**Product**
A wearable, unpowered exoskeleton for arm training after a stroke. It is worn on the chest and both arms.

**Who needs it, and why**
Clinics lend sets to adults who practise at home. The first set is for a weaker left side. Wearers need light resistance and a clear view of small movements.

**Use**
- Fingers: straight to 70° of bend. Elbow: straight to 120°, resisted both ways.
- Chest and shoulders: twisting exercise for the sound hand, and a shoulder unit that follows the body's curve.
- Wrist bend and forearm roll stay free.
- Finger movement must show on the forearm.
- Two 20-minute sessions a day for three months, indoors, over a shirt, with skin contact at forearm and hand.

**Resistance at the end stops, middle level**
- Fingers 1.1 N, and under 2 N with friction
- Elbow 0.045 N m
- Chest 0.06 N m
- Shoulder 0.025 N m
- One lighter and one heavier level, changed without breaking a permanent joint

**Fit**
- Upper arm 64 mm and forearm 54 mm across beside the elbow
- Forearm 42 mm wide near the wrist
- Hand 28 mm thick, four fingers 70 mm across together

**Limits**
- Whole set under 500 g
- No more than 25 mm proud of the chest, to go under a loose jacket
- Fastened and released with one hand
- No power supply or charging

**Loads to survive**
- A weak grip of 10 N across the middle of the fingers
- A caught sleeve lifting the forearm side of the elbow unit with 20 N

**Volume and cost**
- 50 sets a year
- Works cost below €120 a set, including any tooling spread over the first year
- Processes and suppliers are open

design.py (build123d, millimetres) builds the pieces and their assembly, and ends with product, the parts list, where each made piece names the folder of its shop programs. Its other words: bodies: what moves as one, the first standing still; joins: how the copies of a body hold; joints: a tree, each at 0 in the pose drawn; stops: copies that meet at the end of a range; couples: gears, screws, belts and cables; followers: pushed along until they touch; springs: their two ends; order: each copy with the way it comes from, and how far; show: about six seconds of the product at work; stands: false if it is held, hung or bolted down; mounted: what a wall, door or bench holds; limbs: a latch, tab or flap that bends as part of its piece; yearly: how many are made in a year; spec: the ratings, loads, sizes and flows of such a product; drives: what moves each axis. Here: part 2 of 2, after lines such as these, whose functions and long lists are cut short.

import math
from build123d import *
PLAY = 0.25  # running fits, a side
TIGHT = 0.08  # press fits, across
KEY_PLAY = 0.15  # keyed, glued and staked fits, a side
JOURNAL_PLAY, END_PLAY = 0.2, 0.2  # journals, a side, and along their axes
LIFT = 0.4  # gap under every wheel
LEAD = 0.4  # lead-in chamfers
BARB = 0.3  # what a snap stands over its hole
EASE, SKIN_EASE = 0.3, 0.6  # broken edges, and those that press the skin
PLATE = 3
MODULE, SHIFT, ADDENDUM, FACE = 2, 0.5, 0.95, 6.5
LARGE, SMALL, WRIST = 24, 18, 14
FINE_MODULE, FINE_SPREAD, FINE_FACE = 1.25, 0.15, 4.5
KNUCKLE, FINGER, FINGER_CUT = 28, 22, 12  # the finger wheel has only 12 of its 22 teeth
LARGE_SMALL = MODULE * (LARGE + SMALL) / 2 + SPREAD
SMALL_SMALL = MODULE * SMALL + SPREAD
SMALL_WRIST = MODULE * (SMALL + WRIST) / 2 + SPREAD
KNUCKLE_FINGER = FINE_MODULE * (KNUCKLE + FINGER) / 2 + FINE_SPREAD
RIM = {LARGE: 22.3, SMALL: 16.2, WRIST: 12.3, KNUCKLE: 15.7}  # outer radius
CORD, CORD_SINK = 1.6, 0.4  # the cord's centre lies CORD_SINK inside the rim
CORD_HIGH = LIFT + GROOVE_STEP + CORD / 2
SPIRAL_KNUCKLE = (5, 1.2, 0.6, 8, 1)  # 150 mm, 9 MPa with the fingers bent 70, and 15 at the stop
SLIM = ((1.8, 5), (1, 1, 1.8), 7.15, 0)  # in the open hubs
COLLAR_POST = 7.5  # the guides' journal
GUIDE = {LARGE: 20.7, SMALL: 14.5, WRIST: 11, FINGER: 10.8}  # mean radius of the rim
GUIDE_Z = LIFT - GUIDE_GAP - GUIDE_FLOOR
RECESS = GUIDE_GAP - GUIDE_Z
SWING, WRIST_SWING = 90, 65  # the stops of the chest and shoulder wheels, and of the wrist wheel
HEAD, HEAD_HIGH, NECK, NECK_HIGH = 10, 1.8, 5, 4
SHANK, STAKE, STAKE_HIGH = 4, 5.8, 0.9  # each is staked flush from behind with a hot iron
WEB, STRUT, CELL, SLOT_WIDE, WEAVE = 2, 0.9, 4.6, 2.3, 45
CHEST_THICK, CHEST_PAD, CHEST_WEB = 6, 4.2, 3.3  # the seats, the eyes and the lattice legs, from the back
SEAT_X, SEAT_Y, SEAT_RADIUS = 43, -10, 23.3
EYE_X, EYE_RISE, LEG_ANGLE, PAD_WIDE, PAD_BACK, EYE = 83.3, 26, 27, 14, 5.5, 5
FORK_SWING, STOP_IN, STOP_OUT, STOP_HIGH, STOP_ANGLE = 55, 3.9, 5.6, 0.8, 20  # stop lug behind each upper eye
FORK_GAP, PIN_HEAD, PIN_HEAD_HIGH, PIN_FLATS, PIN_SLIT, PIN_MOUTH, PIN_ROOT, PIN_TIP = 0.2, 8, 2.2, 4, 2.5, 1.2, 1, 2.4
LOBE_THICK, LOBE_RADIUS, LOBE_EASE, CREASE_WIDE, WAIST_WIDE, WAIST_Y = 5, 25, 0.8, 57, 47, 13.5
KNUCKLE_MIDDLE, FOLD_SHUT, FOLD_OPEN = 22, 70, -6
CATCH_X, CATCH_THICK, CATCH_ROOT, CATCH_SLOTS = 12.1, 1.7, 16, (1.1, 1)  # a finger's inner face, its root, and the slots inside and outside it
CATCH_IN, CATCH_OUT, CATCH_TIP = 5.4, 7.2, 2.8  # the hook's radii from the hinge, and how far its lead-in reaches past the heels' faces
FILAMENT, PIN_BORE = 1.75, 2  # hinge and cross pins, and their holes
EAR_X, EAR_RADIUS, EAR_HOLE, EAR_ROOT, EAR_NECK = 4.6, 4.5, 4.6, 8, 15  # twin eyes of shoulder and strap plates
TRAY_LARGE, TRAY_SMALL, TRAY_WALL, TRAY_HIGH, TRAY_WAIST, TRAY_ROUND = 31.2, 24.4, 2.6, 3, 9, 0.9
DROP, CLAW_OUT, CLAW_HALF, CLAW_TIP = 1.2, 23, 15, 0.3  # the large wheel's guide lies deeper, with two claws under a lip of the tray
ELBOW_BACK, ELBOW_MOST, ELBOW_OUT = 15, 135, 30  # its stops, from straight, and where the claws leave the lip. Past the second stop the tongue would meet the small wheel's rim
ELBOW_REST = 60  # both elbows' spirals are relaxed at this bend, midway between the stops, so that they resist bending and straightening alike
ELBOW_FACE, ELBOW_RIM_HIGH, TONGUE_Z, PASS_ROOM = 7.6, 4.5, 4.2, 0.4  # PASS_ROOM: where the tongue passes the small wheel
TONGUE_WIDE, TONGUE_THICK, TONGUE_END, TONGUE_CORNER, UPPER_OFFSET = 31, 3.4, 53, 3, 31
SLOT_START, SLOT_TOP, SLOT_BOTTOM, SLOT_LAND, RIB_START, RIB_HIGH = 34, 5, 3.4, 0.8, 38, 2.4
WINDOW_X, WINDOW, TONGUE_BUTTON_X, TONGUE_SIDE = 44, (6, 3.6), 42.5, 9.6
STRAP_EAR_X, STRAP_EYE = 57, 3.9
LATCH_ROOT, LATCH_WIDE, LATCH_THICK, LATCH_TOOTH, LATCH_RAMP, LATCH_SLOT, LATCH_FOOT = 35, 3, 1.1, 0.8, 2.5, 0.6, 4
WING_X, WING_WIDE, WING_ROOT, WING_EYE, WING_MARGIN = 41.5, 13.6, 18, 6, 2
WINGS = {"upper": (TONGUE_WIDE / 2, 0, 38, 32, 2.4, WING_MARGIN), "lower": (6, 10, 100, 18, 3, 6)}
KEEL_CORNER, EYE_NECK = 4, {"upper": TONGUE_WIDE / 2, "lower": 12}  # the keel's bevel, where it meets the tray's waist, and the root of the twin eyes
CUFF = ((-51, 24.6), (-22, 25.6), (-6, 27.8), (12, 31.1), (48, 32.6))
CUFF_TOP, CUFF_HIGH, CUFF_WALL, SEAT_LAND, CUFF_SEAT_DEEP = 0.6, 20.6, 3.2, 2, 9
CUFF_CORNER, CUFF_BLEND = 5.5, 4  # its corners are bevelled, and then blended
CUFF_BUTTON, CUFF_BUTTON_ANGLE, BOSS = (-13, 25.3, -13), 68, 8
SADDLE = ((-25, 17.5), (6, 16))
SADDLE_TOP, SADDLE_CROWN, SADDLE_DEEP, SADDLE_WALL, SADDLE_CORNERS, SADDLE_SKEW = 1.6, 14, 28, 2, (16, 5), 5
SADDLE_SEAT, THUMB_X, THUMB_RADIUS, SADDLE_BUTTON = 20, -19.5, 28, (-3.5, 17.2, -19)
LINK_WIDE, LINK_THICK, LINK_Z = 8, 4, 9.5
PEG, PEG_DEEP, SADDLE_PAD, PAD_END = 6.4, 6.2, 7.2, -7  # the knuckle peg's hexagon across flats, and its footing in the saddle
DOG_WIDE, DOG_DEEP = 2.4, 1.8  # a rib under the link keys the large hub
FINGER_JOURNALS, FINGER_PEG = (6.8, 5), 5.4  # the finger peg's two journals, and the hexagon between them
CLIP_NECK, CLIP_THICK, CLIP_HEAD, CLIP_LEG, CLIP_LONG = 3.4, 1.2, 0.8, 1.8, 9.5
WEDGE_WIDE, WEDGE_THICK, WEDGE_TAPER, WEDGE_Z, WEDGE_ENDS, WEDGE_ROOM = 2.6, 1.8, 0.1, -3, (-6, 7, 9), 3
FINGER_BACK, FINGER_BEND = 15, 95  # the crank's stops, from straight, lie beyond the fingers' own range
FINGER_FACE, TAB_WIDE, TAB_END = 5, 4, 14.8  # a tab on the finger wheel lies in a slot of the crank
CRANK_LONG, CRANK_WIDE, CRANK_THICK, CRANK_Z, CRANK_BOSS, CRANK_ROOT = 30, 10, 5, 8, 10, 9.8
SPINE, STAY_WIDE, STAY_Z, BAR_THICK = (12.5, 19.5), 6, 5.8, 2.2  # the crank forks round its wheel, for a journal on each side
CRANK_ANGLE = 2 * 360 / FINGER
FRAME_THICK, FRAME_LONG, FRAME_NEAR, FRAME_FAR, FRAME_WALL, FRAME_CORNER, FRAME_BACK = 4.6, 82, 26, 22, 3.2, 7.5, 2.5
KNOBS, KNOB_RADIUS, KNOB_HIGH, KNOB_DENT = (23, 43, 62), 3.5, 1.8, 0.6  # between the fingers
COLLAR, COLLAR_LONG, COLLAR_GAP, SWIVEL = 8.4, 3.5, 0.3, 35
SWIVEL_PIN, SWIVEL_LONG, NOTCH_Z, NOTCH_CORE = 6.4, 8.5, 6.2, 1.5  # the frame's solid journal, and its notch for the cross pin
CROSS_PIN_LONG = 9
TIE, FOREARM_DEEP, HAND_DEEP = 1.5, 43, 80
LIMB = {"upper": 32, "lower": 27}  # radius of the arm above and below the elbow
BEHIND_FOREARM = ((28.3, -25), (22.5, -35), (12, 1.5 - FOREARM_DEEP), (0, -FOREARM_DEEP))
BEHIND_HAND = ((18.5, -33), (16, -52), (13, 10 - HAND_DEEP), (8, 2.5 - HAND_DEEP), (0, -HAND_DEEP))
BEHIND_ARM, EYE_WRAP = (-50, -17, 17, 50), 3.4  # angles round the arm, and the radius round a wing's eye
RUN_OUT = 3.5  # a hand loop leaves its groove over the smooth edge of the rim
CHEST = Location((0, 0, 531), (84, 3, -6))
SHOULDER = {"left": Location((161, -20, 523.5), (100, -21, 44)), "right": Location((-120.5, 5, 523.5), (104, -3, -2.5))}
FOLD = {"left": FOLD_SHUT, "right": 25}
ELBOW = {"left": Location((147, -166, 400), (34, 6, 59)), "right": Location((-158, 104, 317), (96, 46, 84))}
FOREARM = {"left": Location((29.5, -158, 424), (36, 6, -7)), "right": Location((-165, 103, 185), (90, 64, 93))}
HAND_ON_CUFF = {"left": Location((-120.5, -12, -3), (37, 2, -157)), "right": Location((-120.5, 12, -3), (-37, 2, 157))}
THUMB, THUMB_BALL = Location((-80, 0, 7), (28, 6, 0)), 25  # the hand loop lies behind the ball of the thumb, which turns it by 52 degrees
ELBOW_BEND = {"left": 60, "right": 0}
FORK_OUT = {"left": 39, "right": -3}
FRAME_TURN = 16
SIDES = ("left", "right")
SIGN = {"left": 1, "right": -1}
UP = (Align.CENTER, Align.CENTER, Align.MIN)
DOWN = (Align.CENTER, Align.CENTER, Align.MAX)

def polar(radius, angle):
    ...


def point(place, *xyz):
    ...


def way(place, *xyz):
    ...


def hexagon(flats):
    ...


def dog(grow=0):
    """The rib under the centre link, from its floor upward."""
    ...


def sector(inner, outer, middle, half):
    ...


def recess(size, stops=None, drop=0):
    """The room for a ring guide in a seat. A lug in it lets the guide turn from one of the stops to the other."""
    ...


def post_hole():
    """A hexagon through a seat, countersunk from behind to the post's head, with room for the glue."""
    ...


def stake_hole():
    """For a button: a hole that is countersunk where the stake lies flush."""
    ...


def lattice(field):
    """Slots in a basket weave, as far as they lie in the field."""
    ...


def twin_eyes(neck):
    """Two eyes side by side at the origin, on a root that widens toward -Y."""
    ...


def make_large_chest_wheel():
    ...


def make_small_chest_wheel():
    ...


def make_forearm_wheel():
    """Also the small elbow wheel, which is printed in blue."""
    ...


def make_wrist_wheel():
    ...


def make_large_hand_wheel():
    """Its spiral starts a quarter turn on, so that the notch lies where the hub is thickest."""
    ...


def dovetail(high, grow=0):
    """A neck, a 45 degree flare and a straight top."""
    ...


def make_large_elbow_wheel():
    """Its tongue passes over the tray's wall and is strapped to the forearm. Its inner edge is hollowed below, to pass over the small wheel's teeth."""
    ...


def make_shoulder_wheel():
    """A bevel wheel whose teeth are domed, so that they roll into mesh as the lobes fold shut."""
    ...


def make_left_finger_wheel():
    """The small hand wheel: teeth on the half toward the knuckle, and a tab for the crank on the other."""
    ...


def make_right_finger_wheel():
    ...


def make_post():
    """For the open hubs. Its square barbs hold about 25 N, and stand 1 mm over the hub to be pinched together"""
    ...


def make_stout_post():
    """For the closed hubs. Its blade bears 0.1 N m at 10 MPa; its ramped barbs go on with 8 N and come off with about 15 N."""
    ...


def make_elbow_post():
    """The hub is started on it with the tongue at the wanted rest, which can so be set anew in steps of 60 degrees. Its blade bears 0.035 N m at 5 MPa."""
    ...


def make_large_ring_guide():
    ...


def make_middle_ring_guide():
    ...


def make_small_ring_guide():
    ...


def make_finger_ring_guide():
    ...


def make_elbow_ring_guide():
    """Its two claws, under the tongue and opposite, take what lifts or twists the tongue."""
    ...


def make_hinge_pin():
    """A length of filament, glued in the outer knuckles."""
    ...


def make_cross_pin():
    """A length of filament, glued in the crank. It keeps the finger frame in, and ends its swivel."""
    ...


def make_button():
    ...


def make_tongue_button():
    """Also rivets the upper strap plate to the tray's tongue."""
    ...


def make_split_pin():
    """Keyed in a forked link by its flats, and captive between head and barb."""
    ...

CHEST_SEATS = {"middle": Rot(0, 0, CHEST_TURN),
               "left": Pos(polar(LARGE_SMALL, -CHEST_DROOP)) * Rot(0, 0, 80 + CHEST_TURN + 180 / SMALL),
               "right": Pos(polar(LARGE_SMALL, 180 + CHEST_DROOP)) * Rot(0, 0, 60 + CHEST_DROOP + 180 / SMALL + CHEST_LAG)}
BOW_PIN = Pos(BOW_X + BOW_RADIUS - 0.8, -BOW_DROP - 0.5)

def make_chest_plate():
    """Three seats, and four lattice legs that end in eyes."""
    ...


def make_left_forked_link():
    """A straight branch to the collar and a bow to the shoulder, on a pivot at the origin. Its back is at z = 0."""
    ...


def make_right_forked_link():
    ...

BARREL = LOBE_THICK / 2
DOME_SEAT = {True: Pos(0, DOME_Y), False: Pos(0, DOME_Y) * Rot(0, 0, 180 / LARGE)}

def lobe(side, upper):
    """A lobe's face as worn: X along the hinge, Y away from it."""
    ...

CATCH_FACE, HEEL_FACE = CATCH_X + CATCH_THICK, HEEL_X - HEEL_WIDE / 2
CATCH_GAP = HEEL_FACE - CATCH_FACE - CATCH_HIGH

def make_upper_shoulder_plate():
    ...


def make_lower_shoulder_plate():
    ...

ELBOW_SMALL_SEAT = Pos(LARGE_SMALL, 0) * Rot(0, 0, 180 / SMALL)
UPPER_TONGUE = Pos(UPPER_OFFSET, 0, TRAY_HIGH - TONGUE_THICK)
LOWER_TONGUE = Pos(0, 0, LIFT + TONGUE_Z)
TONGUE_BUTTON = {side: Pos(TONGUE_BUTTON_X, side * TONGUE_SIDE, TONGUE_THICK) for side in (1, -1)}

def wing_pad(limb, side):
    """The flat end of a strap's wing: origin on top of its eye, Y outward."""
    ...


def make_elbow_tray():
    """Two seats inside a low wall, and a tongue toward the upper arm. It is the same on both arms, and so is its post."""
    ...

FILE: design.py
def strap_plate(limb):
    """Slides under a tongue on its dovetail, until its raised eyes meet the tongue's end. Either wing takes the button."""
    root, below, radius, angle, thick, plain = WINGS[limb]
    chord = 2 * radius * math.sin(math.radians(angle / 2))
    slant = Plane(Pos(WING_X, root, -below) * Rot(-angle / 2, 0, 0))
    with BuildSketch() as plan:
        with BuildLine():
            Polyline((0, -2), (WING_ROOT / 2, -2), (WING_ROOT / 2, 0))
            TangentArc((WING_WIDE / 2, chord / 2), (WING_ROOT / 2, 0), tangent=(0, -1))
            Polyline((WING_WIDE / 2, chord / 2), (WING_WIDE / 2, chord + 2), (0, chord + 2))
            mirror(about=Plane.YZ)
        make_face()
    with BuildSketch() as field:
        add(offset(plan.sketch, -STRUT, kind=Kind.INTERSECTION, mode=Mode.PRIVATE))
        with Locations((0, plain)):
            Rectangle(2 * WING_ROOT, chord - plain - WING_MARGIN, align=(Align.CENTER, Align.MIN), mode=Mode.INTERSECT)
    with BuildPart() as strap:
        with BuildSketch(Plane.YZ):
            with Locations((root, -below - radius)):
                add(sector(radius - thick, radius, 90 - angle / 2, angle / 2))
        extrude(amount=TONGUE_END, dir=(1, 0, 0))
        with BuildSketch(slant):
            add(plan.sketch)
            add(lattice(field.sketch), mode=Mode.SUBTRACT)
        extrude(amount=2 * PLATE, both=True, mode=Mode.INTERSECT)
        with BuildSketch(Plane(wing_pad(limb, 1))):
            Circle(WING_WIDE / 2)
            Rectangle(WING_WIDE, WING_EYE, align=(Align.CENTER, Align.MAX))
        extrude(amount=-PLATE)
        with Locations(wing_pad(limb, 1)):
            add(stake_hole(), mode=Mode.SUBTRACT)
        mirror(about=Plane.XZ)
        with Locations((WING_X, 0)):
            Box(WING_ROOT, 2 * root, below + PLATE, align=DOWN)
        with BuildSketch():
            with Locations(Pos(STRAP_EAR_X, 0) * Rot(0, 0, -90)):
                add(twin_eyes(EYE_NECK[limb]))
                with GridLocations(2 * EAR_X, 0, 2, 1):
                    Circle(EAR_HOLE / 2, mode=Mode.SUBTRACT)
        extrude(amount=-PLATE)
        with BuildSketch():
            with Locations((STRAP_EAR_X, EAR_X), (STRAP_EAR_X, -EAR_X)):
                Circle(STRAP_EYE)
                Circle(EAR_HOLE / 2, mode=Mode.SUBTRACT)
        extrude(amount=RIB_HIGH)
        for x, grow in ((RIB_START, -KEY_PLAY - LEAD), (RIB_START + 4 * LEAD, -KEY_PLAY), (TONGUE_END, -KEY_PLAY)):
            with BuildSketch(Plane.YZ.offset(x)):
                add(dovetail(RIB_HIGH, grow))
        loft(ruled=True)
    return strap.part


def make_strap_plate():
    """For the upper arm: it clears the tray, and the tongue button rivets it on."""
    with BuildPart() as strap:
        add(strap_plate("upper"))
        with BuildSketch():
            with Locations((LARGE_SMALL - UPPER_OFFSET, 0)):
                Circle(TRAY_SMALL + PLAY)
            with Locations((WINDOW_X, TONGUE_SIDE)):
                RectangleRounded(*WINDOW, 0.5)
        extrude(amount=-PLATE, mode=Mode.SUBTRACT)
        with Locations((TONGUE_BUTTON_X, -TONGUE_SIDE)):
            add(stake_hole(), mode=Mode.SUBTRACT)
    return strap.part


def make_latching_strap_plate():
    """For the forearm. Its latch springs into the tongue's window, and is pressed down through that to exchange the large wheel. Its keel is the elbow's back stop."""
    end, (keel, below, *_) = WINDOW_X + WINDOW[0] / 2 - KEY_PLAY, WINGS["lower"]
    with BuildPart() as strap:
        add(strap_plate("lower"))
        with Locations(Pos(WING_X - WING_ROOT / 2, -keel) * Rot(0, 0, 45)):
            Box(math.sqrt(2) * KEEL_CORNER, math.sqrt(2) * KEEL_CORNER, below, align=DOWN, mode=Mode.SUBTRACT)
        # The latch's arm runs close beside the keel, above the tray's wall and outside the small wheel's teeth.
        with BuildSketch():
            with Locations((LATCH_ROOT, 0)):
                Rectangle(LATCH_FOOT, keel + LATCH_SLOT + LATCH_WIDE, align=(Align.MAX, Align.MAX))
            with Locations((LATCH_ROOT, -keel - LATCH_SLOT)):
                Rectangle(end - LATCH_ROOT, LATCH_WIDE, align=(Align.MIN, Align.MAX))
        extrude(amount=-LATCH_THICK)
        with BuildSketch(Plane.XZ.offset(TONGUE_SIDE)):
            toe = end - LATCH_TOOTH - LATCH_RAMP
            Polygon((toe, 0), (toe, -LATCH_THICK), (end, -LATCH_THICK), (end, LATCH_TOOTH), (end - LATCH_TOOTH, LATCH_TOOTH), align=None)
        extrude(amount=LATCH_WIDE / 2, both=True)
    return strap.part


# ---------------------------------------------------------------- forearms

CUFF_SEATS = {"wrist": Pos(-SMALL_WRIST, 0), "middle": Rot(0, 0, 180 / SMALL), "rear": Pos(SMALL_SMALL, 0)}


def side_buttons(at, angle):
    x, y, z = at
    return [Pos(x, side * y, z) * Rot(-side * angle, 0, 0) for side in (1, -1)]


def cuff_body(wall=0):
    with BuildPart() as body:
        for x, half in CUFF:
            with BuildSketch(Plane.YZ.offset(x)):
                with Locations((0, -CUFF_TOP - CUFF_HIGH)):
                    Ellipse(half - wall, CUFF_HIGH - wall)
        loft()
    return body.part


def make_cuff():
    """An open shell that widens toward the elbow, with three flat seats along its crown."""
    (front, _), (back, _) = CUFF[0], CUFF[-1]
    with BuildPart() as cuff:
        add(cuff_body())
        for name, seat in CUFF_SEATS.items():
            with Locations(seat):
                Cylinder(GUIDE[WRIST if name == "wrist" else SMALL] + SEAT_LAND, CUFF_SEAT_DEEP, align=DOWN)
        with BuildSketch(Plane.XZ) as flank:
            with Locations(((front + back) / 2, 0.5 - CUFF_TOP - CUFF_HIGH)):
                Rectangle(back - front - 1, 3 * CUFF_HIGH, align=(Align.CENTER, Align.MIN))
            chamfer(flank.vertices(), CUFF_CORNER)
            fillet(flank.vertices(), CUFF_BLEND)
        extrude(amount=back, both=True, mode=Mode.INTERSECT)
        with Locations(*side_buttons(CUFF_BUTTON, CUFF_BUTTON_ANGLE)):
            Cylinder(BOSS / 2, PLATE + 1, align=DOWN)
            add(stake_hole(), mode=Mode.SUBTRACT)
        add(cuff_body(CUFF_WALL), mode=Mode.SUBTRACT)
        for name, seat in CUFF_SEATS.items():
            with Locations(seat):
                add([post_hole(), recess(WRIST, (-WRIST_SWING, WRIST_SWING)) if name == "wrist" else recess(SMALL)], mode=Mode.SUBTRACT)
        fillet(cuff.faces().sort_by(SortBy.AREA)[-1].outer_wire().edges(), SKIN_EASE)
    return cuff.part


# ---------------------------------------------------------------- hands


FINGER_RANGE = [round(CRANK_ANGLE - FINGER_BEND, 1), round(CRANK_ANGLE + FINGER_BACK, 1)]
CRANK_END = CRANK_Z + CRANK_THICK - CRANK_BOSS
BAR_Z = GUIDE_Z - END_PLAY - BAR_THICK
CLIP_Z = BAR_Z - END_PLAY - CLIP_THICK
CROSS_PIN = Pos(CRANK_LONG - NOTCH_CORE - PIN_BORE / 2, CRANK_WIDE / 2, CRANK_END + NOTCH_Z) * Rot(90, 0, 0)


def saddle_body(wall=0):
    with BuildPart() as body:
        for x, half in SADDLE:
            with BuildSketch(Plane.YZ.offset(x)):
                with Locations((0, -SADDLE_TOP - SADDLE_CROWN)):
                    Ellipse(half - wall, SADDLE_CROWN - wall)
                    Rectangle(2 * (half - wall), SADDLE_DEEP, align=(Align.CENTER, Align.MAX))
        loft()
    return body.part


def make_left_saddle():
    """Curls round the index edge of the hand, with a hollow for the web of the thumb. The lug in its seat ends the crank's swing."""
    (back, _), (front, _) = SADDLE
    with BuildPart() as hollow:
        add(saddle_body(SADDLE_WALL))
        with Locations((PAD_END, 0)):
            Box(SADDLE_DEEP, 2 * SADDLE_DEEP, SADDLE_PAD, align=(Align.MIN, Align.CENTER, Align.MAX), mode=Mode.SUBTRACT)
    with BuildPart() as saddle:
        add(saddle_body())
        with BuildSketch() as seat:
            Circle(GUIDE[SMALL] + SEAT_LAND)
            with Locations((front, 0)):
                Rectangle(2 * SADDLE_SEAT, SADDLE_SEAT, align=(Align.MAX, Align.CENTER), mode=Mode.INTERSECT)
        extrude(amount=-SADDLE_CROWN / 2)
        with Locations(*side_buttons(SADDLE_BUTTON, 90)):
            Cylinder(BOSS / 2, PLATE + 1, align=DOWN)
            add(stake_hole(), mode=Mode.SUBTRACT)
        add(hollow.part, mode=Mode.SUBTRACT)
        with BuildSketch(Plane.XZ) as flap:
            with Locations((back + 0.5, -SADDLE_DEEP)):
                Rectangle(front - back, 2 * SADDLE_DEEP, align=(Align.MIN, Align.MIN))
            for end, radius in zip((0, -1), SADDLE_CORNERS):
                fillet(flap.vertices().group_by(Axis.X)[end].sort_by(Axis.Y)[0], radius)
        extrude(amount=SADDLE_DEEP, both=True, mode=Mode.INTERSECT)
        with Locations((THUMB_X - THUMB_RADIUS, 0)):
            Cylinder(THUMB_RADIUS, SADDLE_DEEP, align=DOWN, mode=Mode.SUBTRACT)
        add(recess(SMALL, [-end * FINGER / KNUCKLE - SADDLE_SKEW for end in FINGER_RANGE]), mode=Mode.SUBTRACT)
        with BuildSketch():
            add(hexagon(PEG + 2 * KEY_PLAY), rotation=-SADDLE_SKEW)
        extrude(amount=-PEG_DEEP, mode=Mode.SUBTRACT)
        with Locations(Pos(0, 0, WEDGE_Z) * Rot(0, 0, -SADDLE_SKEW)):
            Box(2 * (1 - PAD_END), WEDGE_WIDE + 2 * KEY_PLAY, WEDGE_ROOM, align=DOWN, mode=Mode.SUBTRACT)
    return saddle.part


def make_right_saddle():
    return mirror(make_left_saddle(), Plane.XZ)


def wedge_side(rise=0):
    """The wedge from the side: level on top, where it bears on the saddle, and tapered below."""
    with BuildSketch() as side:
        tip, head, end = WEDGE_ENDS
        thin, thick = (WEDGE_Z - WEDGE_THICK - WEDGE_TAPER * x for x in (tip, head))
        Polygon((tip, thin), (head, thick), (end, thick), (end, WEDGE_Z + rise), (tip, WEDGE_Z + rise), align=None)
    return side.sketch


def make_centre_link():
    """Holds both hand hubs. Each peg is round where a guide or the crank turns on it; one is wedged in the saddle, and the other ends in the hub clip."""
    upper, lower = (journal / 2 for journal in FINGER_JOURNALS)
    shoulder, tip = LIFT + FINGER_FACE + END_PLAY, CLIP_Z - 0.1 - CLIP_HEAD
    with BuildPart() as link:
        with BuildSketch(Plane.XY.offset(LINK_Z)):
            with Locations((KNUCKLE_FINGER / 2, 0)):
                SlotCenterToCenter(KNUCKLE_FINGER, LINK_WIDE)
        extrude(amount=LINK_THICK)
        chamfer(link.edges().group_by(Axis.Z)[-1], LEAD)
        with BuildSketch(Plane.XZ):
            with Locations((KNUCKLE_FINGER, 0)):
                Polygon((0, tip), (lower - LEAD, tip), (lower, tip + LEAD), (lower, tip + CLIP_HEAD), (CLIP_NECK / 2, tip + CLIP_HEAD), (CLIP_NECK / 2, BAR_Z - 0.1),
                        (lower, BAR_Z - 0.1), (lower, shoulder), (upper - EASE, shoulder), (upper, shoulder + EASE), (upper, LINK_Z), (0, LINK_Z), align=None)
        revolve(axis=Axis((KNUCKLE_FINGER, 0, 0), (0, 0, 1)))
        for z, flats in ((LIFT, FINGER_PEG - EASE), (LIFT + LEAD, FINGER_PEG), (shoulder, FINGER_PEG)):
            with BuildSketch(Plane.XY.offset(z)):
                with Locations((KNUCKLE_FINGER, 0)):
                    add(hexagon(flats))
        loft(ruled=True)
        with BuildSketch(Plane.XY.offset(-PEG_DEEP)):
            add(hexagon(PEG))
        extrude(amount=PEG_DEEP)
        chamfer(link.edges().group_by(Axis.Z)[0], EASE)
        with Locations((0, 0, LINK_Z)):
            Cylinder(COLLAR_POST / 2, LINK_Z + RECESS - 0.1, align=DOWN)
        with Locations((0, 0, LIFT + SPIRAL_KNUCKLE[3] - DOG_DEEP + END_PLAY)):
            add(dog())
        with BuildSketch(Plane.XZ):
            with Locations((0, TIGHT / 2)):
                add(wedge_side(PLAY))
        extrude(amount=(WEDGE_WIDE - TIGHT) / 2, both=True, mode=Mode.SUBTRACT)
    return link.part


def make_link_wedge():
    """Locks itself at 1 in 10, and draws the link down whatever the scatter. It is pushed out from behind to exchange the large hand wheel."""
    with BuildPart() as wedge:
        with BuildSketch(Plane.XZ):
            add(wedge_side())
        extrude(amount=WEDGE_WIDE / 2, both=True)
    return wedge.part


def make_hub_clip():
    """A hairpin that snaps sideways onto the finger peg's neck. With it off, the crank and the finger wheel slide from the peg."""
    seat, throat = CLIP_NECK / 2 + KEY_PLAY, CLIP_NECK / 2 - BARB
    nose, bend = seat + CLIP_LEG, CLIP_LONG - 2 * throat
    with BuildPart() as clip:
        with BuildSketch(Plane.XY.offset(CLIP_Z)) as plan:
            with Locations((bend, 0)):
                Circle(throat + CLIP_LEG)
            Polygon((-nose, nose), (-nose, -nose), (0, -nose), (bend, -throat - CLIP_LEG), (bend, throat + CLIP_LEG), (0, nose), align=None)
            fillet(plan.vertices().group_by(Axis.X)[0], 1)
            Circle(seat, mode=Mode.SUBTRACT)
            SlotCenterPoint((0, 0), (bend, 0), 2 * throat, mode=Mode.SUBTRACT)
            Polygon((-nose, seat + LEAD), (-nose, -seat - LEAD), (-seat, -throat), (-seat, throat), align=None, mode=Mode.SUBTRACT)
        extrude(amount=CLIP_THICK)
    return clip.part


def make_crank():
    """Turns on the finger peg in two eyes, one each side of its wheel, which take the frame's overhung load. Its boss takes the frame's journal."""
    (inner, outer), half, top = SPINE, CRANK_WIDE / 2, CRANK_Z + CRANK_THICK
    bore, stay_top = SWIVEL_PIN / 2 + KEY_PLAY, LINK_Z - END_PLAY
    with BuildPart() as crank:
        with BuildSketch(Plane.XZ):
            Polygon((-half, BAR_Z), (outer - PLATE, BAR_Z), (outer, BAR_Z + PLATE), (outer, CRANK_Z), (CRANK_LONG + half, CRANK_Z), (CRANK_LONG + half, top), (CRANK_ROOT, top),
                    (CRANK_ROOT, stay_top), (-half, stay_top), (-half, STAY_Z), (inner, STAY_Z), (inner, BAR_Z + BAR_THICK), (-half, BAR_Z + BAR_THICK), align=None)
        extrude(amount=half, both=True)
        with BuildSketch():
            with Locations((CRANK_LONG / 2, 0)):
                SlotCenterToCenter(CRANK_LONG, CRANK_WIDE)
        extrude(amount=top, both=True, mode=Mode.INTERSECT)
        chamfer(crank.edges().group_by(Axis.Z)[-1], LEAD)
        with BuildSketch(Plane.XY.offset(STAY_Z)):
            with Locations(*[(CRANK_ROOT - PLATE - LEAD, side * (STAY_WIDE / 2 + PLATE)) for side in (1, -1)]):
                Circle(PLATE)
        extrude(amount=stay_top - STAY_Z, mode=Mode.SUBTRACT)
        with Locations((inner, 0, BAR_Z + BAR_THICK)):
            Box(TAB_END + PLAY - inner, TAB_WIDE + 2 * KEY_PLAY, STAY_Z - BAR_Z - BAR_THICK, align=(Align.MIN, Align.CENTER, Align.MIN), mode=Mode.SUBTRACT)
        for journal, z in zip(FINGER_JOURNALS, (stay_top, BAR_Z + BAR_THICK)):
            with Locations((0, 0, z)):
                CounterSinkHole(journal / 2 + KEY_PLAY, journal / 2 + KEY_PLAY + EASE, stay_top - STAY_Z, 90)
        with Locations((CRANK_LONG, 0, CRANK_END)):
            Cylinder(half, CRANK_BOSS - CRANK_THICK, align=UP)
            Cylinder(bore, SWIVEL_LONG + EASE, align=UP, mode=Mode.SUBTRACT)
            Cone(bore + LEAD, bore, LEAD, align=UP, mode=Mode.SUBTRACT)
        with Locations(CROSS_PIN):
            Cylinder(PIN_BORE / 2, CROSS_PIN_LONG, align=UP, mode=Mode.SUBTRACT)
    return crank.part


def make_left_finger_frame():
    """All four fingers go through it. It hangs along -Z from a solid journal; z = 0 is the end of the crank's boss."""
    near, pin = -COLLAR_GAP - COLLAR_LONG, SWIVEL_PIN / 2
    half = lambda along: (FRAME_NEAR + (FRAME_FAR - FRAME_NEAR) * along / FRAME_LONG) / 2
    knobs = lambda out: [(FRAME_BACK + side * (half(along) + KNOB_RADIUS + out), near - along) for along in KNOBS for side in (1, -1)]
    with BuildSketch() as outline:
        with Locations((FRAME_BACK, near)):
            Polygon((-FRAME_NEAR / 2, 0), (-FRAME_FAR / 2, -FRAME_LONG), (FRAME_FAR / 2, -FRAME_LONG), (FRAME_NEAR / 2, 0), align=None)
        fillet(outline.vertices(), FRAME_CORNER)
    with BuildSketch() as window:
        add(offset(outline.sketch, -FRAME_WALL, mode=Mode.PRIVATE))
        with Locations(*knobs(-FRAME_WALL - KNOB_HIGH)):
            Circle(KNOB_RADIUS, mode=Mode.SUBTRACT)
    with BuildPart() as frame:
        with BuildSketch(Plane.YZ):
            Polygon((0, near - 1), (COLLAR / 2, near - 1), (COLLAR / 2, -COLLAR_GAP), (pin + EASE, -COLLAR_GAP), (pin, 0), (pin, SWIVEL_LONG - EASE),
                    (pin - EASE, SWIVEL_LONG), (0, SWIVEL_LONG), align=None)
        revolve(axis=Axis.Z)
        Box(FRAME_THICK, FRAME_NEAR, FRAME_NEAR, mode=Mode.INTERSECT)
        with BuildSketch(Plane.YZ):
            add(outline.sketch)
            add(window.sketch, mode=Mode.SUBTRACT)
            with Locations(*knobs(-KNOB_DENT)):
                Circle(KNOB_RADIUS, mode=Mode.SUBTRACT)
            with Locations((0, near - 1)):
                Rectangle(CRANK_WIDE, 1 + COLLAR_LONG / 2, align=(Align.CENTER, Align.MIN))
        extrude(amount=FRAME_THICK / 2, both=True)
        for face in frame.faces().filter_by(Plane.YZ).sort_by(SortBy.AREA)[-2:]:
            chamfer(face.inner_wires()[0].edges(), SKIN_EASE)
        # The notch's flanks meet the cross pin at the ends of the swivel.
        with BuildSketch(Plane.XY.offset(NOTCH_Z)):
            with BuildLine():
                core = CenterArc((0, 0), NOTCH_CORE, 180 - SWIVEL, 2 * SWIVEL)
                first, last = core @ 0 - core % 0 * pin * 2, core @ 1 + core % 1 * pin * 2
                Polyline(core @ 1, last, (-2 * pin, last.Y), (-2 * pin, first.Y), first, core @ 0)
            make_face()
        extrude(amount=PIN_BORE / 2, both=True, mode=Mode.SUBTRACT)
    return frame.part


def make_right_finger_frame():
    return mirror(make_left_finger_frame(), Plane.XZ)


# ---------------------------------------------------------------- rubber loops and ties, as fitted


def cord(corners, diameter):
    """An endless round cord along a polygon, with every corner rounded over half its shorter side."""
    bends = []
    for before, corner, after in zip(corners[-1:] + corners, corners, corners[1:] + corners[:1]):
        back, ahead = before - corner, after - corner
        reach = min(back.length, ahead.length) / 2 - 0.02
        bends.append(Edge.make_tangent_arc(corner + back.normalized() * reach, -back, corner + ahead.normalized() * reach))
    path = [edge for bend, following in zip(bends, bends[1:] + bends[:1]) for edge in (bend, Edge.make_line(bend @ 1, following @ 0))]
    with BuildPart() as loop:
        for half in (path[:len(bends)], path[len(bends):]):
            with BuildSketch(Plane(half[0] @ 0, z_dir=half[0] % 0)):
                Circle(diameter / 2)
            sweep(path=Wire(half), clean=False)
    return loop.part


def belt(*stations):
    """A loop that runs counter-clockwise round stations of place, radius, level run-out over the rim, and extra turns."""
    ends, angles = [[place.position] * 2 for place, *_ in stations], {}
    for _ in range(4):
        for k, (place, radius, *_) in enumerate(stations):
            sights = [point(place.inverse(), *other) for other in (ends[k - 1][1], ends[(k + 1) % len(ends)][0])]
            angles[k] = [math.degrees(math.atan2(s.Y, s.X) + side * math.acos(radius / math.hypot(s.X, s.Y))) for s, side in zip(sights, (1, -1))]
            ends[k] = [point(place, *polar(radius, angle)) for angle in angles[k]]
    points = []
    for k, (place, radius, run_out, turns) in enumerate(stations):
        start, end = angles[k]
        wrap = (end - start) % 360 + 360 * turns
        steps = max(math.ceil(wrap / 75), 2)
        reach = radius / math.cos(math.radians(wrap / steps / 2))
        path = [polar(reach, start + wrap * (i + 0.5) / steps) + Vector(0, 0, turns * (CORD + 0.3) * (0.5 - i / (steps - 1))) for i in range(steps)]
        if run_out:
            path = [polar(radius, start) + polar(run_out, start - 90), *path, polar(radius, end) + polar(run_out, end + 90)]
        points += [point(place, *spot) for spot in path]
    return cord(points, CORD)


def groove(place, count, run_out=0, face=FACE):
    return place * Pos(0, 0, face + CORD_HIGH), RIM[count] - CORD_SINK, run_out, 0


def hairpin(spine, across, radii):
    """A loop stretched along a line, round a post at each end; across gives the way in which its two strands lie apart."""
    headings = [(after - before).normalized() for before, after in zip(spine[:1] + spine, spine[1:] + spine[-1:])]
    halves = [radii[0], *(max(TIE / 2 + 0.1, *(r - (spot - end).length / 12 for r, end in zip(radii, (spine[0], spine[-1])))) for spot in spine[1:-1]), radii[1]]
    line = [spine[0] - headings[0] * radii[0], *spine[1:-1], spine[-1] + headings[-1] * radii[1]]
    out, back = ([spot + across(heading) * half * side for spot, heading, half in zip(line, headings, halves)] for side in (1, -1))
    return cord(out + back[::-1], TIE)


def side_by_side(heading):
    return Vector(1, 0, 0)


def stacked(heading):
    return heading.cross(Vector(1, 0, 0)).normalized()


def make_chest_loop():
    return belt(groove(CHEST_SEATS["left"], SMALL), groove(CHEST_SEATS["middle"], LARGE), groove(CHEST_SEATS["right"], SMALL))


def make_left_hand_loop():
    return belt(groove(CUFF_SEATS["wrist"], WRIST, RUN_OUT), (THUMB, THUMB_BALL, 0, 0), groove(HAND_ON_CUFF["left"], KNUCKLE, RUN_OUT, FINE_FACE))


def make_right_hand_loop():
    return mirror(make_left_hand_loop(), Plane.XZ)


def large_elbow_seat(side):
    return ELBOW[side] * Rot(0, 0, 180 - ELBOW_BEND[side])


ROUND_NECK = (NECK + CORD) / 2


def make_forearm_loop():
    """A further return spring for the rear forearm wheel, anchored by one turn round the tongue's button. It is worn on the left arm only."""
    elbow = FOREARM["left"].inverse() * large_elbow_seat("left")
    neck = elbow * LOWER_TONGUE * TONGUE_BUTTON[1] * Pos(0, 0, NECK_HIGH / 2)
    return belt(groove(CUFF_SEATS["rear"], SMALL), (neck, ROUND_NECK, 0, 1), groove(elbow, LARGE, face=ELBOW_FACE))


def limb_tie(place, behind):
    """A doubled loop from button to button behind the limb."""
    half = [point(place, 0, along, NECK_HIGH / 2 - 0.4) for along in (0, 5)] + [Vector(place.position.X, y, z) for y, z in behind]
    return hairpin(half + [Vector(p.X, -p.Y, p.Z) for p in half[-2::-1]], side_by_side, (ROUND_NECK, ROUND_NECK))


def make_cuff_tie():
    return limb_tie(side_buttons(CUFF_BUTTON, CUFF_BUTTON_ANGLE)[0], BEHIND_FOREARM)


def make_hand_tie():
    return limb_tie(side_buttons(SADDLE_BUTTON, 90)[0], BEHIND_HAND)


KNOT = {"upper": Vector(WING_X, 38, -29), "lower": Vector(WING_X, 38, -37)}  # where a blue tie and its button band are linked


def arm_tie(limb):
    """Knotted through the eye of one wing, and led behind the arm."""
    bar, radius = (SHANK + WING_WIDE) / 4, LIMB[limb]
    arm = Pos(WING_X, 0, -WINGS[limb][1] - PLATE - radius) * Rot(0, 90, 0)
    behind = [point(arm, *polar(radius + TIE, angle)) for angle in BEHIND_ARM]
    return hairpin([point(wing_pad(limb, -1), 0, bar, -PLATE / 2), *behind, KNOT[limb]], stacked, (EYE_WRAP, TIE + 0.1))


def make_upper_arm_tie():
    return arm_tie("upper")


def make_lower_arm_tie():
    return arm_tie("lower")


def button_band(limb):
    """Linked into an arm tie, and hooked over the other wing's button."""
    over = [point(wing_pad(limb, 1), 0, along, 1.3) for along in (0, WING_WIDE / 2 + 3)]
    return hairpin([*over, KNOT[limb] + Vector(0, 0.8, 1.3)], side_by_side, (ROUND_NECK, TIE + 0.1))


def make_upper_button_band():
    return button_band("upper")


def make_lower_button_band():
    return button_band("lower")


# ---------------------------------------------------------------- the set as worn

HAND = {side: FOREARM[side] * HAND_ON_CUFF[side] for side in SIDES}
FINGER_SEAT = {side: HAND[side] * Pos(KNUCKLE_FINGER, 0) for side in SIDES}
CRANK = {side: FINGER_SEAT[side] * Rot(0, 0, -SIGN[side] * CRANK_ANGLE) for side in SIDES}
FRAME = {side: CRANK[side] * Pos(CRANK_LONG, 0, CRANK_END) * Rot(0, 0, SIGN[side] * FRAME_TURN) for side in SIDES}
SADDLE_AT = {side: HAND[side] * Rot(0, 0, SIGN[side] * SADDLE_SKEW) for side in SIDES}

FORK = {side: CHEST * Pos(SIGN[side] * EYE_X, SEAT_Y + EYE_RISE, -CHEST_THICK - PLATE - FORK_GAP) * Rot(0, 0, -SIGN[side] * FORK_OUT[side]) for side in SIDES}
PINS = [FORK[side] * place for side in SIDES for place in (Pos(), Pos(SIGN[side] * BOW_PIN.position.X, BOW_PIN.position.Y))]
# Tongues, each with the side of its buttons: upper and lower on the left arm, then on the right
TONGUES = [tongue_at for side in SIDES for tongue_at in ((ELBOW[side] * UPPER_TONGUE, -1), (large_elbow_seat(side) * LOWER_TONGUE, 1))]
TIES = [place if side > 0 else place * Pos(2 * WING_X, 0) * Rot(0, 0, 180) for place, side in TONGUES]
BUTTONS = [*(place * wing_pad(limb, side) for (place, side), limb in zip(TONGUES, 2 * list(WINGS))),
           *(FOREARM[side] * place for side in SIDES for place in side_buttons(CUFF_BUTTON, CUFF_BUTTON_ANGLE)),
           *(SADDLE_AT[side] * place for side in SIDES for place in side_buttons(SADDLE_BUTTON, 90)),
           *(place * TONGUE_BUTTON[side] for place, side in TONGUES[1::2])]
HINGE = {side: SHOULDER[side] * Rot(0, 90, 0) for side in SIDES}


def wheel_table():
    """For each wheel: its joint, its seat, its piece, its ring guide, its post, its plate."""
    large, middle, small = "Large ring guide", "Middle ring guide", "Small ring guide"
    rows = [("middle chest wheel", CHEST * CHEST_SEATS["middle"], "Large chest wheel", large, "Stout post", "Chest plate-1", "torso")]
    rows += [(f"{side} chest wheel", CHEST * CHEST_SEATS[side], "Small chest wheel", middle, "Stout post", "Chest plate-1", "torso") for side in SIDES]
    for k, side in enumerate(SIDES, 1):
        arm, tray, cuff = f"{side} elbow", f"Elbow tray-{k}", f"Cuff-{k}"
        rows += [(f"{side} upper shoulder wheel", lobe(side, True) * DOME_SEAT[True], "Shoulder wheel", middle, "Stout post", f"Upper shoulder plate-{k}", "torso"),
                 (f"{side} lower shoulder wheel", lobe(side, False) * DOME_SEAT[False], "Shoulder wheel", middle, "Stout post", f"Lower shoulder plate-{k}", f"{side} shoulder"),
                 (arm, large_elbow_seat(side), "Large elbow wheel", "Elbow ring guide", "Elbow post", tray, "torso"),
                 (f"{side} small elbow wheel", ELBOW[side] * ELBOW_SMALL_SEAT, "Small elbow wheel", middle, "Post", tray, "torso"),
                 (f"{side} wrist wheel", FOREARM[side] * CUFF_SEATS["wrist"], "Wrist wheel", small, "Post", cuff, arm),
                 (f"{side} middle forearm wheel", FOREARM[side] * CUFF_SEATS["middle"], "Forearm wheel", middle, "Post", cuff, arm),
                 (f"{side} rear forearm wheel", FOREARM[side] * CUFF_SEATS["rear"], "Forearm wheel", middle, "Post", cuff, arm),
                 (f"{side} knuckle wheel", HAND[side], "Large hand wheel", middle, None, f"{side.title()} saddle-1", arm),
                 (f"{side} fingers", FINGER_SEAT[side], f"{side.title()} finger wheel", "Finger ring guide", None, f"Centre link-{k}", arm)]
    return rows


WHEELS = wheel_table()


def wheels(part, name):
    return [seat * Pos(0, 0, LIFT) * part for _, seat, piece, *_ in WHEELS if piece == name]


def guides(part, name):
    return [seat * part for _, seat, _, guide, *_ in WHEELS if guide == name]


def posts(part, name):
    return [seat * part for _, seat, _, _, post, *_ in WHEELS if post == name]


if __name__ == "__main__":
    forearm_wheel, plain_button, tongue_button, pin = make_forearm_wheel(), make_button(), make_tongue_button(), make_split_pin()
    upper_lobe, lower_lobe, hinge_pin = make_upper_shoulder_plate(), make_lower_shoulder_plate(), make_hinge_pin()
    tray, upper_strap, lower_strap, cuff = make_elbow_tray(), make_strap_plate(), make_latching_strap_plate(), make_cuff()
    link, wedge, clip, crank, cross_pin = make_centre_link(), make_link_wedge(), make_hub_clip(), make_crank(), make_cross_pin()
    upper_tie, lower_tie, cuff_tie, hand_tie = make_upper_arm_tie(), make_lower_arm_tie(), make_cuff_tie(), make_hand_tie()
    upper_band, lower_band, elbow_post = make_upper_button_band(), make_lower_button_band(), make_elbow_post()
    assembly = Compound(children=[
        CHEST * make_chest_plate(),  # Chest plate-1
        FORK["left"] * make_left_forked_link(),  # Left forked link-1
        FORK["right"] * make_right_forked_link(),  # Right forked link-1
        *[place * pin for place in PINS],  # Split pin
        *[lobe(side, True) * upper_lobe for side in SIDES],  # Upper shoulder plate
        *[lobe(side, False) * lower_lobe for side in SIDES],  # Lower shoulder plate
        *[HINGE[side] * Pos(0, 0, -CREASE_WIDE / 2) * hinge_pin for side in SIDES],  # Hinge pin
        *[ELBOW[side] * tray for side in SIDES],  # Elbow tray
        *[place * upper_strap for place, _ in TONGUES[::2]],  # Strap plate
        *[place * lower_strap for place, _ in TONGUES[1::2]],  # Latching strap plate
        *[FOREARM[side] * cuff for side in SIDES],  # Cuff
        SADDLE_AT["left"] * make_left_saddle(),  # Left saddle-1
        SADDLE_AT["right"] * make_right_saddle(),  # Right saddle-1
        *[HAND[side] * link for side in SIDES],  # Centre link
        *[HAND[side] * wedge for side in SIDES],  # Link wedge
        *[CRANK[side] * clip for side in SIDES],  # Hub clip
        *[CRANK[side] * crank for side in SIDES],  # Crank
        *[CRANK[side] * CROSS_PIN * cross_pin for side in SIDES],  # Cross pin
        FRAME["left"] * make_left_finger_frame(),  # Left finger frame-1
        FRAME["right"] * make_right_finger_frame(),  # Right finger frame-1
        *wheels(make_large_chest_wheel(), "Large chest wheel"),  # Large chest wheel
        *wheels(make_small_chest_wheel(), "Small chest wheel"),  # Small chest wheel
        *wheels(make_shoulder_wheel(), "Shoulder wheel"),  # Shoulder wheel
        *wheels(make_large_elbow_wheel(), "Large elbow wheel"),  # Large elbow wheel
        *wheels(forearm_wheel, "Small elbow wheel"),  # Small elbow wheel
        *wheels(forearm_wheel, "Forearm wheel"),  # Forearm wheel
        *wheels(make_wrist_wheel(), "Wrist wheel"),  # Wrist wheel
        *wheels(make_large_hand_wheel(), "Large hand wheel"),  # Large hand wheel
        *wheels(make_left_finger_wheel(), "Left finger wheel"),  # Left finger wheel
        *wheels(make_right_finger_wheel(), "Right finger wheel"),  # Right finger wheel
        *guides(make_large_ring_guide(), "Large ring guide"),  # Large ring guide
        *guides(make_elbow_ring_guide(), "Elbow ring guide"),  # Elbow ring guide
        *guides(make_middle_ring_guide(), "Middle ring guide"),  # Middle ring guide
        *guides(make_small_ring_guide(), "Small ring guide"),  # Small ring guide
        *guides(make_finger_ring_guide(), "Finger ring guide"),  # Finger ring guide
        *posts(make_post(), "Post"),  # Post
        *posts(make_stout_post(), "Stout post"),  # Stout post
        *[ELBOW[side] * Pos(0, 0, -DROP) * Rot(0, 0, 180 - ELBOW_REST) * elbow_post for side in SIDES],  # Elbow post
        *[place * plain_button for place in BUTTONS],  # Button
        *[place * TONGUE_BUTTON[side] * tongue_button for place, side in TONGUES[::2]],  # Tongue button
        CHEST * make_chest_loop(),  # Chest loop-1
        FOREARM["left"] * make_left_hand_loop(),  # Left hand loop-1
        FOREARM["right"] * make_right_hand_loop(),  # Right hand loop-1
        FOREARM["left"] * make_forearm_loop(),  # Forearm loop-1
        *[place * upper_tie for place in TIES[::2]],  # Upper arm tie
        *[place * lower_tie for place in TIES[1::2]],  # Lower arm tie
        *[place * upper_band for place in TIES[::2]],  # Upper button band
        *[place * lower_band for place in TIES[1::2]],  # Lower button band
        *[FOREARM[side] * cuff_tie for side in SIDES],  # Cuff tie
        *[SADDLE_AT[side] * hand_tie for side in SIDES],  # Hand tie
    ])

# ---------------------------------------------------------------- product

GREY, BLUE = "#69728a plastic", "#10b4ee plastic"
RED, SKY, ORANGE = "#f03a1e rubber", "#14a0dc rubber", "#f5962d rubber"
MADE = ["Chest plate", "Left forked link", "Right forked link", "Split pin", "Upper shoulder plate", "Lower shoulder plate", "Hinge pin", "Elbow tray", "Strap plate",
        "Latching strap plate", "Cuff", "Left saddle", "Right saddle", "Centre link", "Link wedge", "Hub clip", "Crank", "Cross pin", "Left finger frame", "Right finger frame",
        "Large chest wheel", "Small chest wheel", "Shoulder wheel", "Large elbow wheel", "Forearm wheel", "Wrist wheel", "Large hand wheel", "Left finger wheel",
        "Right finger wheel", "Large ring guide", "Elbow ring guide", "Middle ring guide", "Small ring guide", "Finger ring guide", "Post", "Stout post", "Elbow post", "Button", "Tongue button"]
# Diameter, hardness, free length and colour. The pulls are reckoned for the hardness, and still to be measured in silicone. Stretched as drawn, the chest loop pulls about 1.3 N a strand, the forearm loop 0.5 N and a tie 1.6 N.
# The hand loops are soft bands (E = 2.5 MPa). Behind the thumb they are 18% stretched, pull 0.8 N a strand and press the skin with 0.02 MPa; the skin drags with 5 N mm.
# Run straight they are 14% stretched and pull 0.6 N. They stay taut until the wrist shortens their way by 32 mm, and pass 12 N mm, where the forearm wheels ask 8, or 10 with the forearm loop.
LOOPS = {"Chest loop": (CORD, 55, 245, RED), "Forearm loop": (CORD, 40, 260, RED), "Left hand loop": (CORD, 50, 230, RED), "Right hand loop": (CORD, 50, 230, RED),
         "Hand tie": (TIE, 55, 210, RED), "Upper arm tie": (TIE, 55, 200, SKY), "Lower arm tie": (TIE, 55, 175, SKY), "Cuff tie": (TIE, 55, 150, SKY),
         "Upper button band": (TIE, 55, 45, RED), "Lower button band": (TIE, 55, 45, ORANGE)}

pieces = {name: {"folder": name.lower().replace(" ", "_"), "material": "PLA", "finish": GREY} for name in MADE}
pieces["Wrist wheel"]["finish"] = BLUE
pieces["Button"]["set"] = pieces["Tongue button"]["set"] = True
pieces["Small elbow wheel"] = {**pieces["Forearm wheel"], "finish": BLUE}
pieces |= {name: {"bought": f"round silicone cord {d} mm, {shore} Shore A, {free} mm long, closed into the {name.lower()}", "material": "rubber silicone", "finish": colour}
           for name, (d, shore, free, colour) in LOOPS.items()}

bodies, joins, joints, stops, springs, couples, limbs, followers, order = {"torso": ["Chest plate-1"]}, [], [], [], [], [], [], [], []
copy_of, guide_of, post_of, seat_of, counts = {}, {}, {}, {}, {}
GUIDE_SIZE = {"Large ring guide": LARGE, "Elbow ring guide": LARGE, "Middle ring guide": SMALL, "Small ring guide": WRIST, "Finger ring guide": FINGER}


def next_copy(piece):
    counts[piece] = counts.get(piece, 0) + 1
    return f"{piece}-{counts[piece]}"


def hinge(name, on, place, sense=1, **more):
    joints.append({"name": name, "type": "hinge", "on": on, "moves": name, "at": place.position, "axis": way(place, 0, 0, sense), **more})


def put(copies, place, direction=(0, 0, 1), travel=20):
    return {"put": copies, "from": way(place, *direction), "travel": travel}


def mesh(follower, driver, ratio):
    couples.append({"follows": follower, "drive": driver, "ratio": ratio, "between": [copy_of[follower], copy_of[driver]]})


def mount(name):
    """A post from behind; then the wheel, with its ring guide, is snapped on."""
    return [put([post_of[name]], seat_of[name], (0, 0, -1), 16), put([f"@{name}"], seat_of[name], travel=16)]


# Ranges, from the pose as worn. Bending an elbow or the fingers is negative, and folding a shoulder shut is positive.
RANGES = {name: [-SWING, SWING] for name in ("middle chest wheel", "left upper shoulder wheel", "right upper shoulder wheel", "right lower shoulder wheel")}
RANGES |= {f"{side} elbow": [ELBOW_BEND[side] - ELBOW_MOST, ELBOW_BEND[side] + ELBOW_BACK] for side in SIDES}
FORK_RANGE = {side: [-FORK_SWING - FORK_OUT[side], FORK_SWING - FORK_OUT[side]] for side in SIDES}
FORK_RANGE["right"][1] = 4  # its own stop lies at 58, but as worn its bow is tucked behind the shoulder plate, which it meets first

# Shoulder hinge: both lobes are stitched on. It is clicked shut for training, and pulled open to rest or to exchange the wheels
for k, side in enumerate(SIDES, 1):
    name, lobes, ends = f"{side} shoulder", [f"Upper shoulder plate-{k}", f"Lower shoulder plate-{k}"], [FOLD_OPEN - FOLD[side], FOLD_SHUT - FOLD[side]]
    bodies[name] = [lobes[1], f"Hinge pin-{k}"]
    joins.append([f"Hinge pin-{k}", lobes[1], "glue"])
    hinge(name, "torso", HINGE[side], -1, range=ends, holds_by=[f"{name} catch 1", lobes[1]])
    stops += [{"joint": name, "at": end, "between": lobes} for end in ends]
    for n, sign in enumerate((1, -1), 1):
        catch, (near, far) = f"{name} catch {n}", sorted(sign * x for x in (CATCH_X - PLAY, HEEL_FACE - CATCH_GAP / 2))
        limbs.append({"name": catch, "of": lobes[0], "box": [[near, 0, -LOBE_THICK - 1], [far, CATCH_ROOT - 1, CATCH_OUT]], "range": [0, 5],
                      "at": point(lobe(side, True), sign * (CATCH_X + CATCH_THICK / 2), CATCH_ROOT - 1, -BARREL), "axis": way(lobe(side, True), 0, 0, -sign)})
        followers.append({"joint": catch, "between": [catch, lobes[1]], "toward": -1})

for name, seat, piece, guide, post, plate, carrier in WHEELS:
    wheel, ring, guide = next_copy(piece), GUIDE[GUIDE_SIZE[guide]], next_copy(guide)
    copy_of[name], guide_of[name], seat_of[name], bodies[name] = wheel, guide, seat, [wheel, guide]
    joins.append([guide, wheel, "glue"])
    springs.append({"copy": wheel, "from": [carrier, point(seat, 0, SLIM[0][1] / 2, PLATE)], "to": [name, point(seat, 0, ring, FINE_FACE)]})
    order.append({"group": name, "steps": [{"put": [wheel]}, put([guide], seat, (0, 0, -1), 8)]})
    if post:
        post_of[name] = next_copy(post)
        bodies[carrier].append(post_of[name])
        joins += [[post_of[name], plate, "glue"], [post_of[name], wheel, "snap"]]
    if not name.endswith("fingers"):
        hinge(name, carrier, seat * Pos(0, 0, PLATE), **({"range": RANGES[name]} if name in RANGES else {}))
    ends = {end: guide for end in RANGES.get(name, ())}
    if name.endswith(" elbow"):  # its back stop is the forearm strap, which comes off to let the wheel out
        ends[RANGES[name][1]] = f"Latching strap plate-{plate[-1]}"
    stops += [{"joint": name, "at": end, "between": [piece_at, plate]} for end, piece_at in ends.items()]

for side in SIDES:
    mesh(f"{side} chest wheel", "middle chest wheel", -LARGE / SMALL)
# The left shoulder is worn shut, with its wheels in mesh. The right one is worn open, and its wheels turn singly until it is folded shut.
mesh("left lower shoulder wheel", "left upper shoulder wheel", -1)

order += [{"group": "chest", "steps": [
    {"put": ["Chest plate-1"]},
    *(step for name in CHEST_SEATS for step in mount(f"{name} chest wheel")),
    put(["Left forked link-1", "Right forked link-1"], CHEST, (0, 0, -1)),
    put([f"Split pin-{n}" for n in range(1, 5)], CHEST, (0, 0, -1)),
    {"put": ["Chest loop-1"], "in_place": "wound"}]}, {"put": ["@chest"]}]

for k, side in enumerate(SIDES, 1):
    Side, arm, sign = side.title(), f"{side} elbow", SIGN[side]
    fork, pins = f"{Side} forked link-1", [f"Split pin-{2 * k - 1}", f"Split pin-{2 * k}"]
    saddle, link_k, crank_k, frame_k, cuff_k, tray_k = f"{Side} saddle-1", f"Centre link-{k}", f"Crank-{k}", f"{Side} finger frame-1", f"Cuff-{k}", f"Elbow tray-{k}"
    fingers, knuckle, hand_loop = f"{side} fingers", f"{side} knuckle wheel", f"{Side} hand loop-1"
    clip_k, wedge_k, cross_pin_k = f"Hub clip-{k}", f"Link wedge-{k}", f"Cross pin-{k}"
    straps, ties = [f"Strap plate-{k}", f"Latching strap plate-{k}"], [f"Upper arm tie-{k}", f"Lower arm tie-{k}"]
    bands, tongue_buttons = [f"Upper button band-{k}", f"Lower button band-{k}"], [f"Tongue button-{k}", f"Button-{12 + k}"]
    wing_buttons, cuff_buttons, saddle_buttons = ([f"Button-{first + 2 * k - n}" for n in (1, 0)] for first in (0, 4, 8))

    # Chest link: the pin's legs only brake it while it is set; a stitch through its tip keeps the setting
    bodies[f"{side} chest link"] = [fork, *pins]
    joins += [[pins[0], fork, "press"], [pins[1], fork, "press"], [pins[0], "Chest plate-1", "snap"]]
    hinge(f"{side} chest link", "torso", FORK[side] * Pos(0, 0, 1.5 * PLATE), -sign, range=FORK_RANGE[side], holds_by=[pins[0], "Chest plate-1"])

    # Shoulder: each lobe takes its wheel, and then the two are pinned together
    order += [{"group": f"{side} lower lobe", "steps": [{"put": [f"Lower shoulder plate-{k}"]}, *mount(f"{side} lower shoulder wheel")]},
              {"group": f"{side} shoulder module", "steps": [
                  {"put": [f"Upper shoulder plate-{k}"]}, *mount(f"{side} upper shoulder wheel"),
                  put([f"@{side} lower lobe"], SHOULDER[side], (0, -1, 0), 30), put([f"Hinge pin-{k}"], HINGE[side], travel=CREASE_WIDE + 5)]},
              put([f"@{side} shoulder module"], SHOULDER[side], (sign, 0, 0), 120)]

    mesh(f"{side} small elbow wheel", arm, -LARGE / SMALL)
    bodies[arm] += [straps[1], tongue_buttons[1], wing_buttons[1], ties[1], bands[1], cuff_k, *cuff_buttons, f"Cuff tie-{k}",
                    saddle, *saddle_buttons, link_k, wedge_k, clip_k, f"Hand tie-{k}", hand_loop]
    joins += [[tongue_buttons[0], straps[0], "stake"], [tongue_buttons[1], copy_of[arm], "stake"], [straps[1], copy_of[arm], "snap"]]
    # The large wheel is started on its post at ELBOW_REST, wound to ELBOW_OUT and pressed home; it then turns its claws under the lip
    post_step, wheel_step = mount(arm)
    wheel_step["turn"] = {"at": ELBOW[side].position, "axis": way(ELBOW[side], 0, 0, 1), "angle": RANGES[arm][1] + ELBOW_OUT - ELBOW_BACK}
    steps = [{"put": [tray_k]}, post_step, wheel_step, *mount(f"{side} small elbow wheel")]
    for n, limb in enumerate(WINGS):
        place, button_side = TONGUES[2 * k - 2 + n]
        joins += [[wing_buttons[n], straps[n], "stake"], [ties[n], straps[n], "tie"], [bands[n], ties[n], "linked"], [bands[n], wing_buttons[n], "tie"]]
        slide_on, stake = put([straps[n]], place, (1, 0, 0), 30), put([tongue_buttons[n]], place, travel=12)
        steps += [*((stake, slide_on) if n else (slide_on, stake)), put([wing_buttons[n]], place * wing_pad(limb, button_side), travel=8),
                  {"put": [ties[n]], "in_place": "threaded"}, {"put": [bands[n]], "in_place": "threaded"}]
    order += [{"group": f"{side} elbow module", "steps": steps}, put([f"@{side} elbow module"], ELBOW[side], travel=90)]

    # Forearm
    mesh(f"{side} middle forearm wheel", f"{side} wrist wheel", -WRIST / SMALL)
    mesh(f"{side} rear forearm wheel", f"{side} middle forearm wheel", -1)
    joins += [[copy, cuff_k, "stake"] for copy in cuff_buttons] + [[f"Cuff tie-{k}", copy, "tie"] for copy in cuff_buttons]
    order += [{"group": f"{side} forearm module", "steps": [
        {"put": [cuff_k]}, *(put([copy], BUTTONS[int(copy[7:]) - 1], travel=8) for copy in cuff_buttons),
        *mount(f"{side} wrist wheel"), *mount(f"{side} middle forearm wheel"), *mount(f"{side} rear forearm wheel"), {"put": [f"Cuff tie-{k}"], "in_place": "tied"}]},
        put([f"@{side} forearm module"], FOREARM[side], (-1, 0, 0), 120)]

    # Hand
    bodies[fingers] += [crank_k, cross_pin_k]
    bodies[f"{side} finger frame"] = [frame_k]
    joins.append([wedge_k, link_k, "press"])  # a self-locking taper
    joins += [[clip_k, link_k, "snap"], [cross_pin_k, crank_k, "glue"]]
    joins += [[copy, saddle, "stake"] for copy in saddle_buttons] + [[f"Hand tie-{k}", copy, "tie"] for copy in saddle_buttons]
    hinge(fingers, arm, FINGER_SEAT[side] * Pos(0, 0, PLATE), sign, range=FINGER_RANGE)
    stops += [{"joint": fingers, "at": end, "between": [guide_of[knuckle], saddle]} for end in FINGER_RANGE]
    hinge(f"{side} finger frame", fingers, FRAME[side] * Pos(0, 0, PLATE), sign, range=[-SWIVEL - FRAME_TURN, SWIVEL - FRAME_TURN], holds_by="hand")
    mesh(knuckle, fingers, -sign * FINGER / KNUCKLE)
    # The soft loop is itself a spring: the forearm wheels follow by about half of this ratio, and by a third against the forearm loop
    couples.append({"follows": f"{side} wrist wheel", "drive": knuckle, "between": [copy_of[f"{side} wrist wheel"], copy_of[knuckle]], "belt": hand_loop})
    order += [{"group": f"{side} finger drive", "steps": [
        {"put": [crank_k]}, put([frame_k], HAND[side], (0, 0, -1), 14), put([cross_pin_k], CRANK[side], (0, 1, 0), 12),
        put([f"@{fingers}"], CRANK[side], (-1, 0, 0), 25), put([link_k], HAND[side]), put([clip_k], CRANK[side], (1, 0, 0), 10)]},
        {"group": f"{side} hand module", "steps": [
            {"put": [saddle]}, *(put([copy], BUTTONS[int(copy[7:]) - 1], travel=8) for copy in saddle_buttons),
            put([f"@{knuckle}"], HAND[side]), put([f"@{side} finger drive"], HAND[side], travel=110),
            {"put": [wedge_k], "path": [way(HAND[side], 12.2, 0, 0), way(HAND[side], 0, 0, -12)]}, {"put": [f"Hand tie-{k}"], "in_place": "tied"}]},
        put([f"@{side} hand module"], HAND[side], (1, 0, 0), 90), {"put": [hand_loop], "in_place": "wound"}]

bodies["left elbow"].append("Forearm loop-1")
joins.append(["Forearm loop-1", "Button-13", "tie"])
order.append({"put": ["Forearm loop-1"], "in_place": "wound"})

# There are no motors, boards, wires or supply: the wearer drives every axis against the spirals.
product = {
    "name": "Wearable spiral-gear arm rehabilitation exoskeleton",
    "yearly": 50,
    "pieces": pieces,
    "bodies": bodies,
    "joins": joins,
    "joints": joints,
    "stops": stops,
    "couples": couples,
    "limbs": limbs,
    "followers": followers,
    "drives": [],
    "springs": springs,
    "order": order,
    "stands": False,
    # These are worn: stitched to a shirt, or tied round the arm and hand
    "mounted": ["Chest plate-1", "Upper shoulder plate-1", "Upper shoulder plate-2", "Elbow tray-1", "Elbow tray-2", "Cuff-1", "Cuff-2", "Left saddle-1", "Right saddle-1"],
    "show": [
        {"move": {"left chest link": -15, "right chest link": -15, "left finger frame": -16, "right finger frame": -16, "left shoulder": -40}, "seconds": 1},
        {"move": {"left chest link": 0, "right chest link": 0, "left finger frame": 0, "right finger frame": 0, "left shoulder": 0,
                  "right shoulder": FOLD_SHUT - FOLD["right"]}, "seconds": 1},
        {"move": {"left fingers": -55, "right fingers": -55}, "seconds": 1},
        {"move": {"left fingers": 30, "right fingers": 30}, "seconds": 1},
        {"move": {"left elbow": -22, "right elbow": -130, "middle chest wheel": 80, "left upper shoulder wheel": 70,
                  "right upper shoulder wheel": -70, "right lower shoulder wheel": 70}, "seconds": 1.5},
        {"move": {"left elbow": 45, "right elbow": -10, "middle chest wheel": -80, "left upper shoulder wheel": -70,
                  "right upper shoulder wheel": 70, "right lower shoulder wheel": -70}, "seconds": 1.5},
        {"move": {"left elbow": 0, "right elbow": 0, "middle chest wheel": 0, "left upper shoulder wheel": 0, "right upper shoulder wheel": 0, "right lower shoulder wheel": 0,
                  "left fingers": 0, "right fingers": 0}, "seconds": 1},
        {"move": {"right shoulder": 0}, "seconds": 0.5}],
    # The loads: a weak grip in the middle of a finger frame, and a sleeve that lifts an elbow's tongue.
    "spec": {"grams": 458, "loads": [
        {"on": "Left finger frame-1", "newtons": 10, "way": way(FRAME["left"], 0, -1, 0), "at": point(FRAME["left"], 0, FRAME_BACK - FRAME_FAR / 2, -KNOBS[1])},
        {"on": "Large elbow wheel-2", "newtons": 20, "way": way(ELBOW["right"], 0, 0, 1), "at": point(TONGUES[3][0], WING_X, TONGUE_SIDE / 2, 0)}]},
}
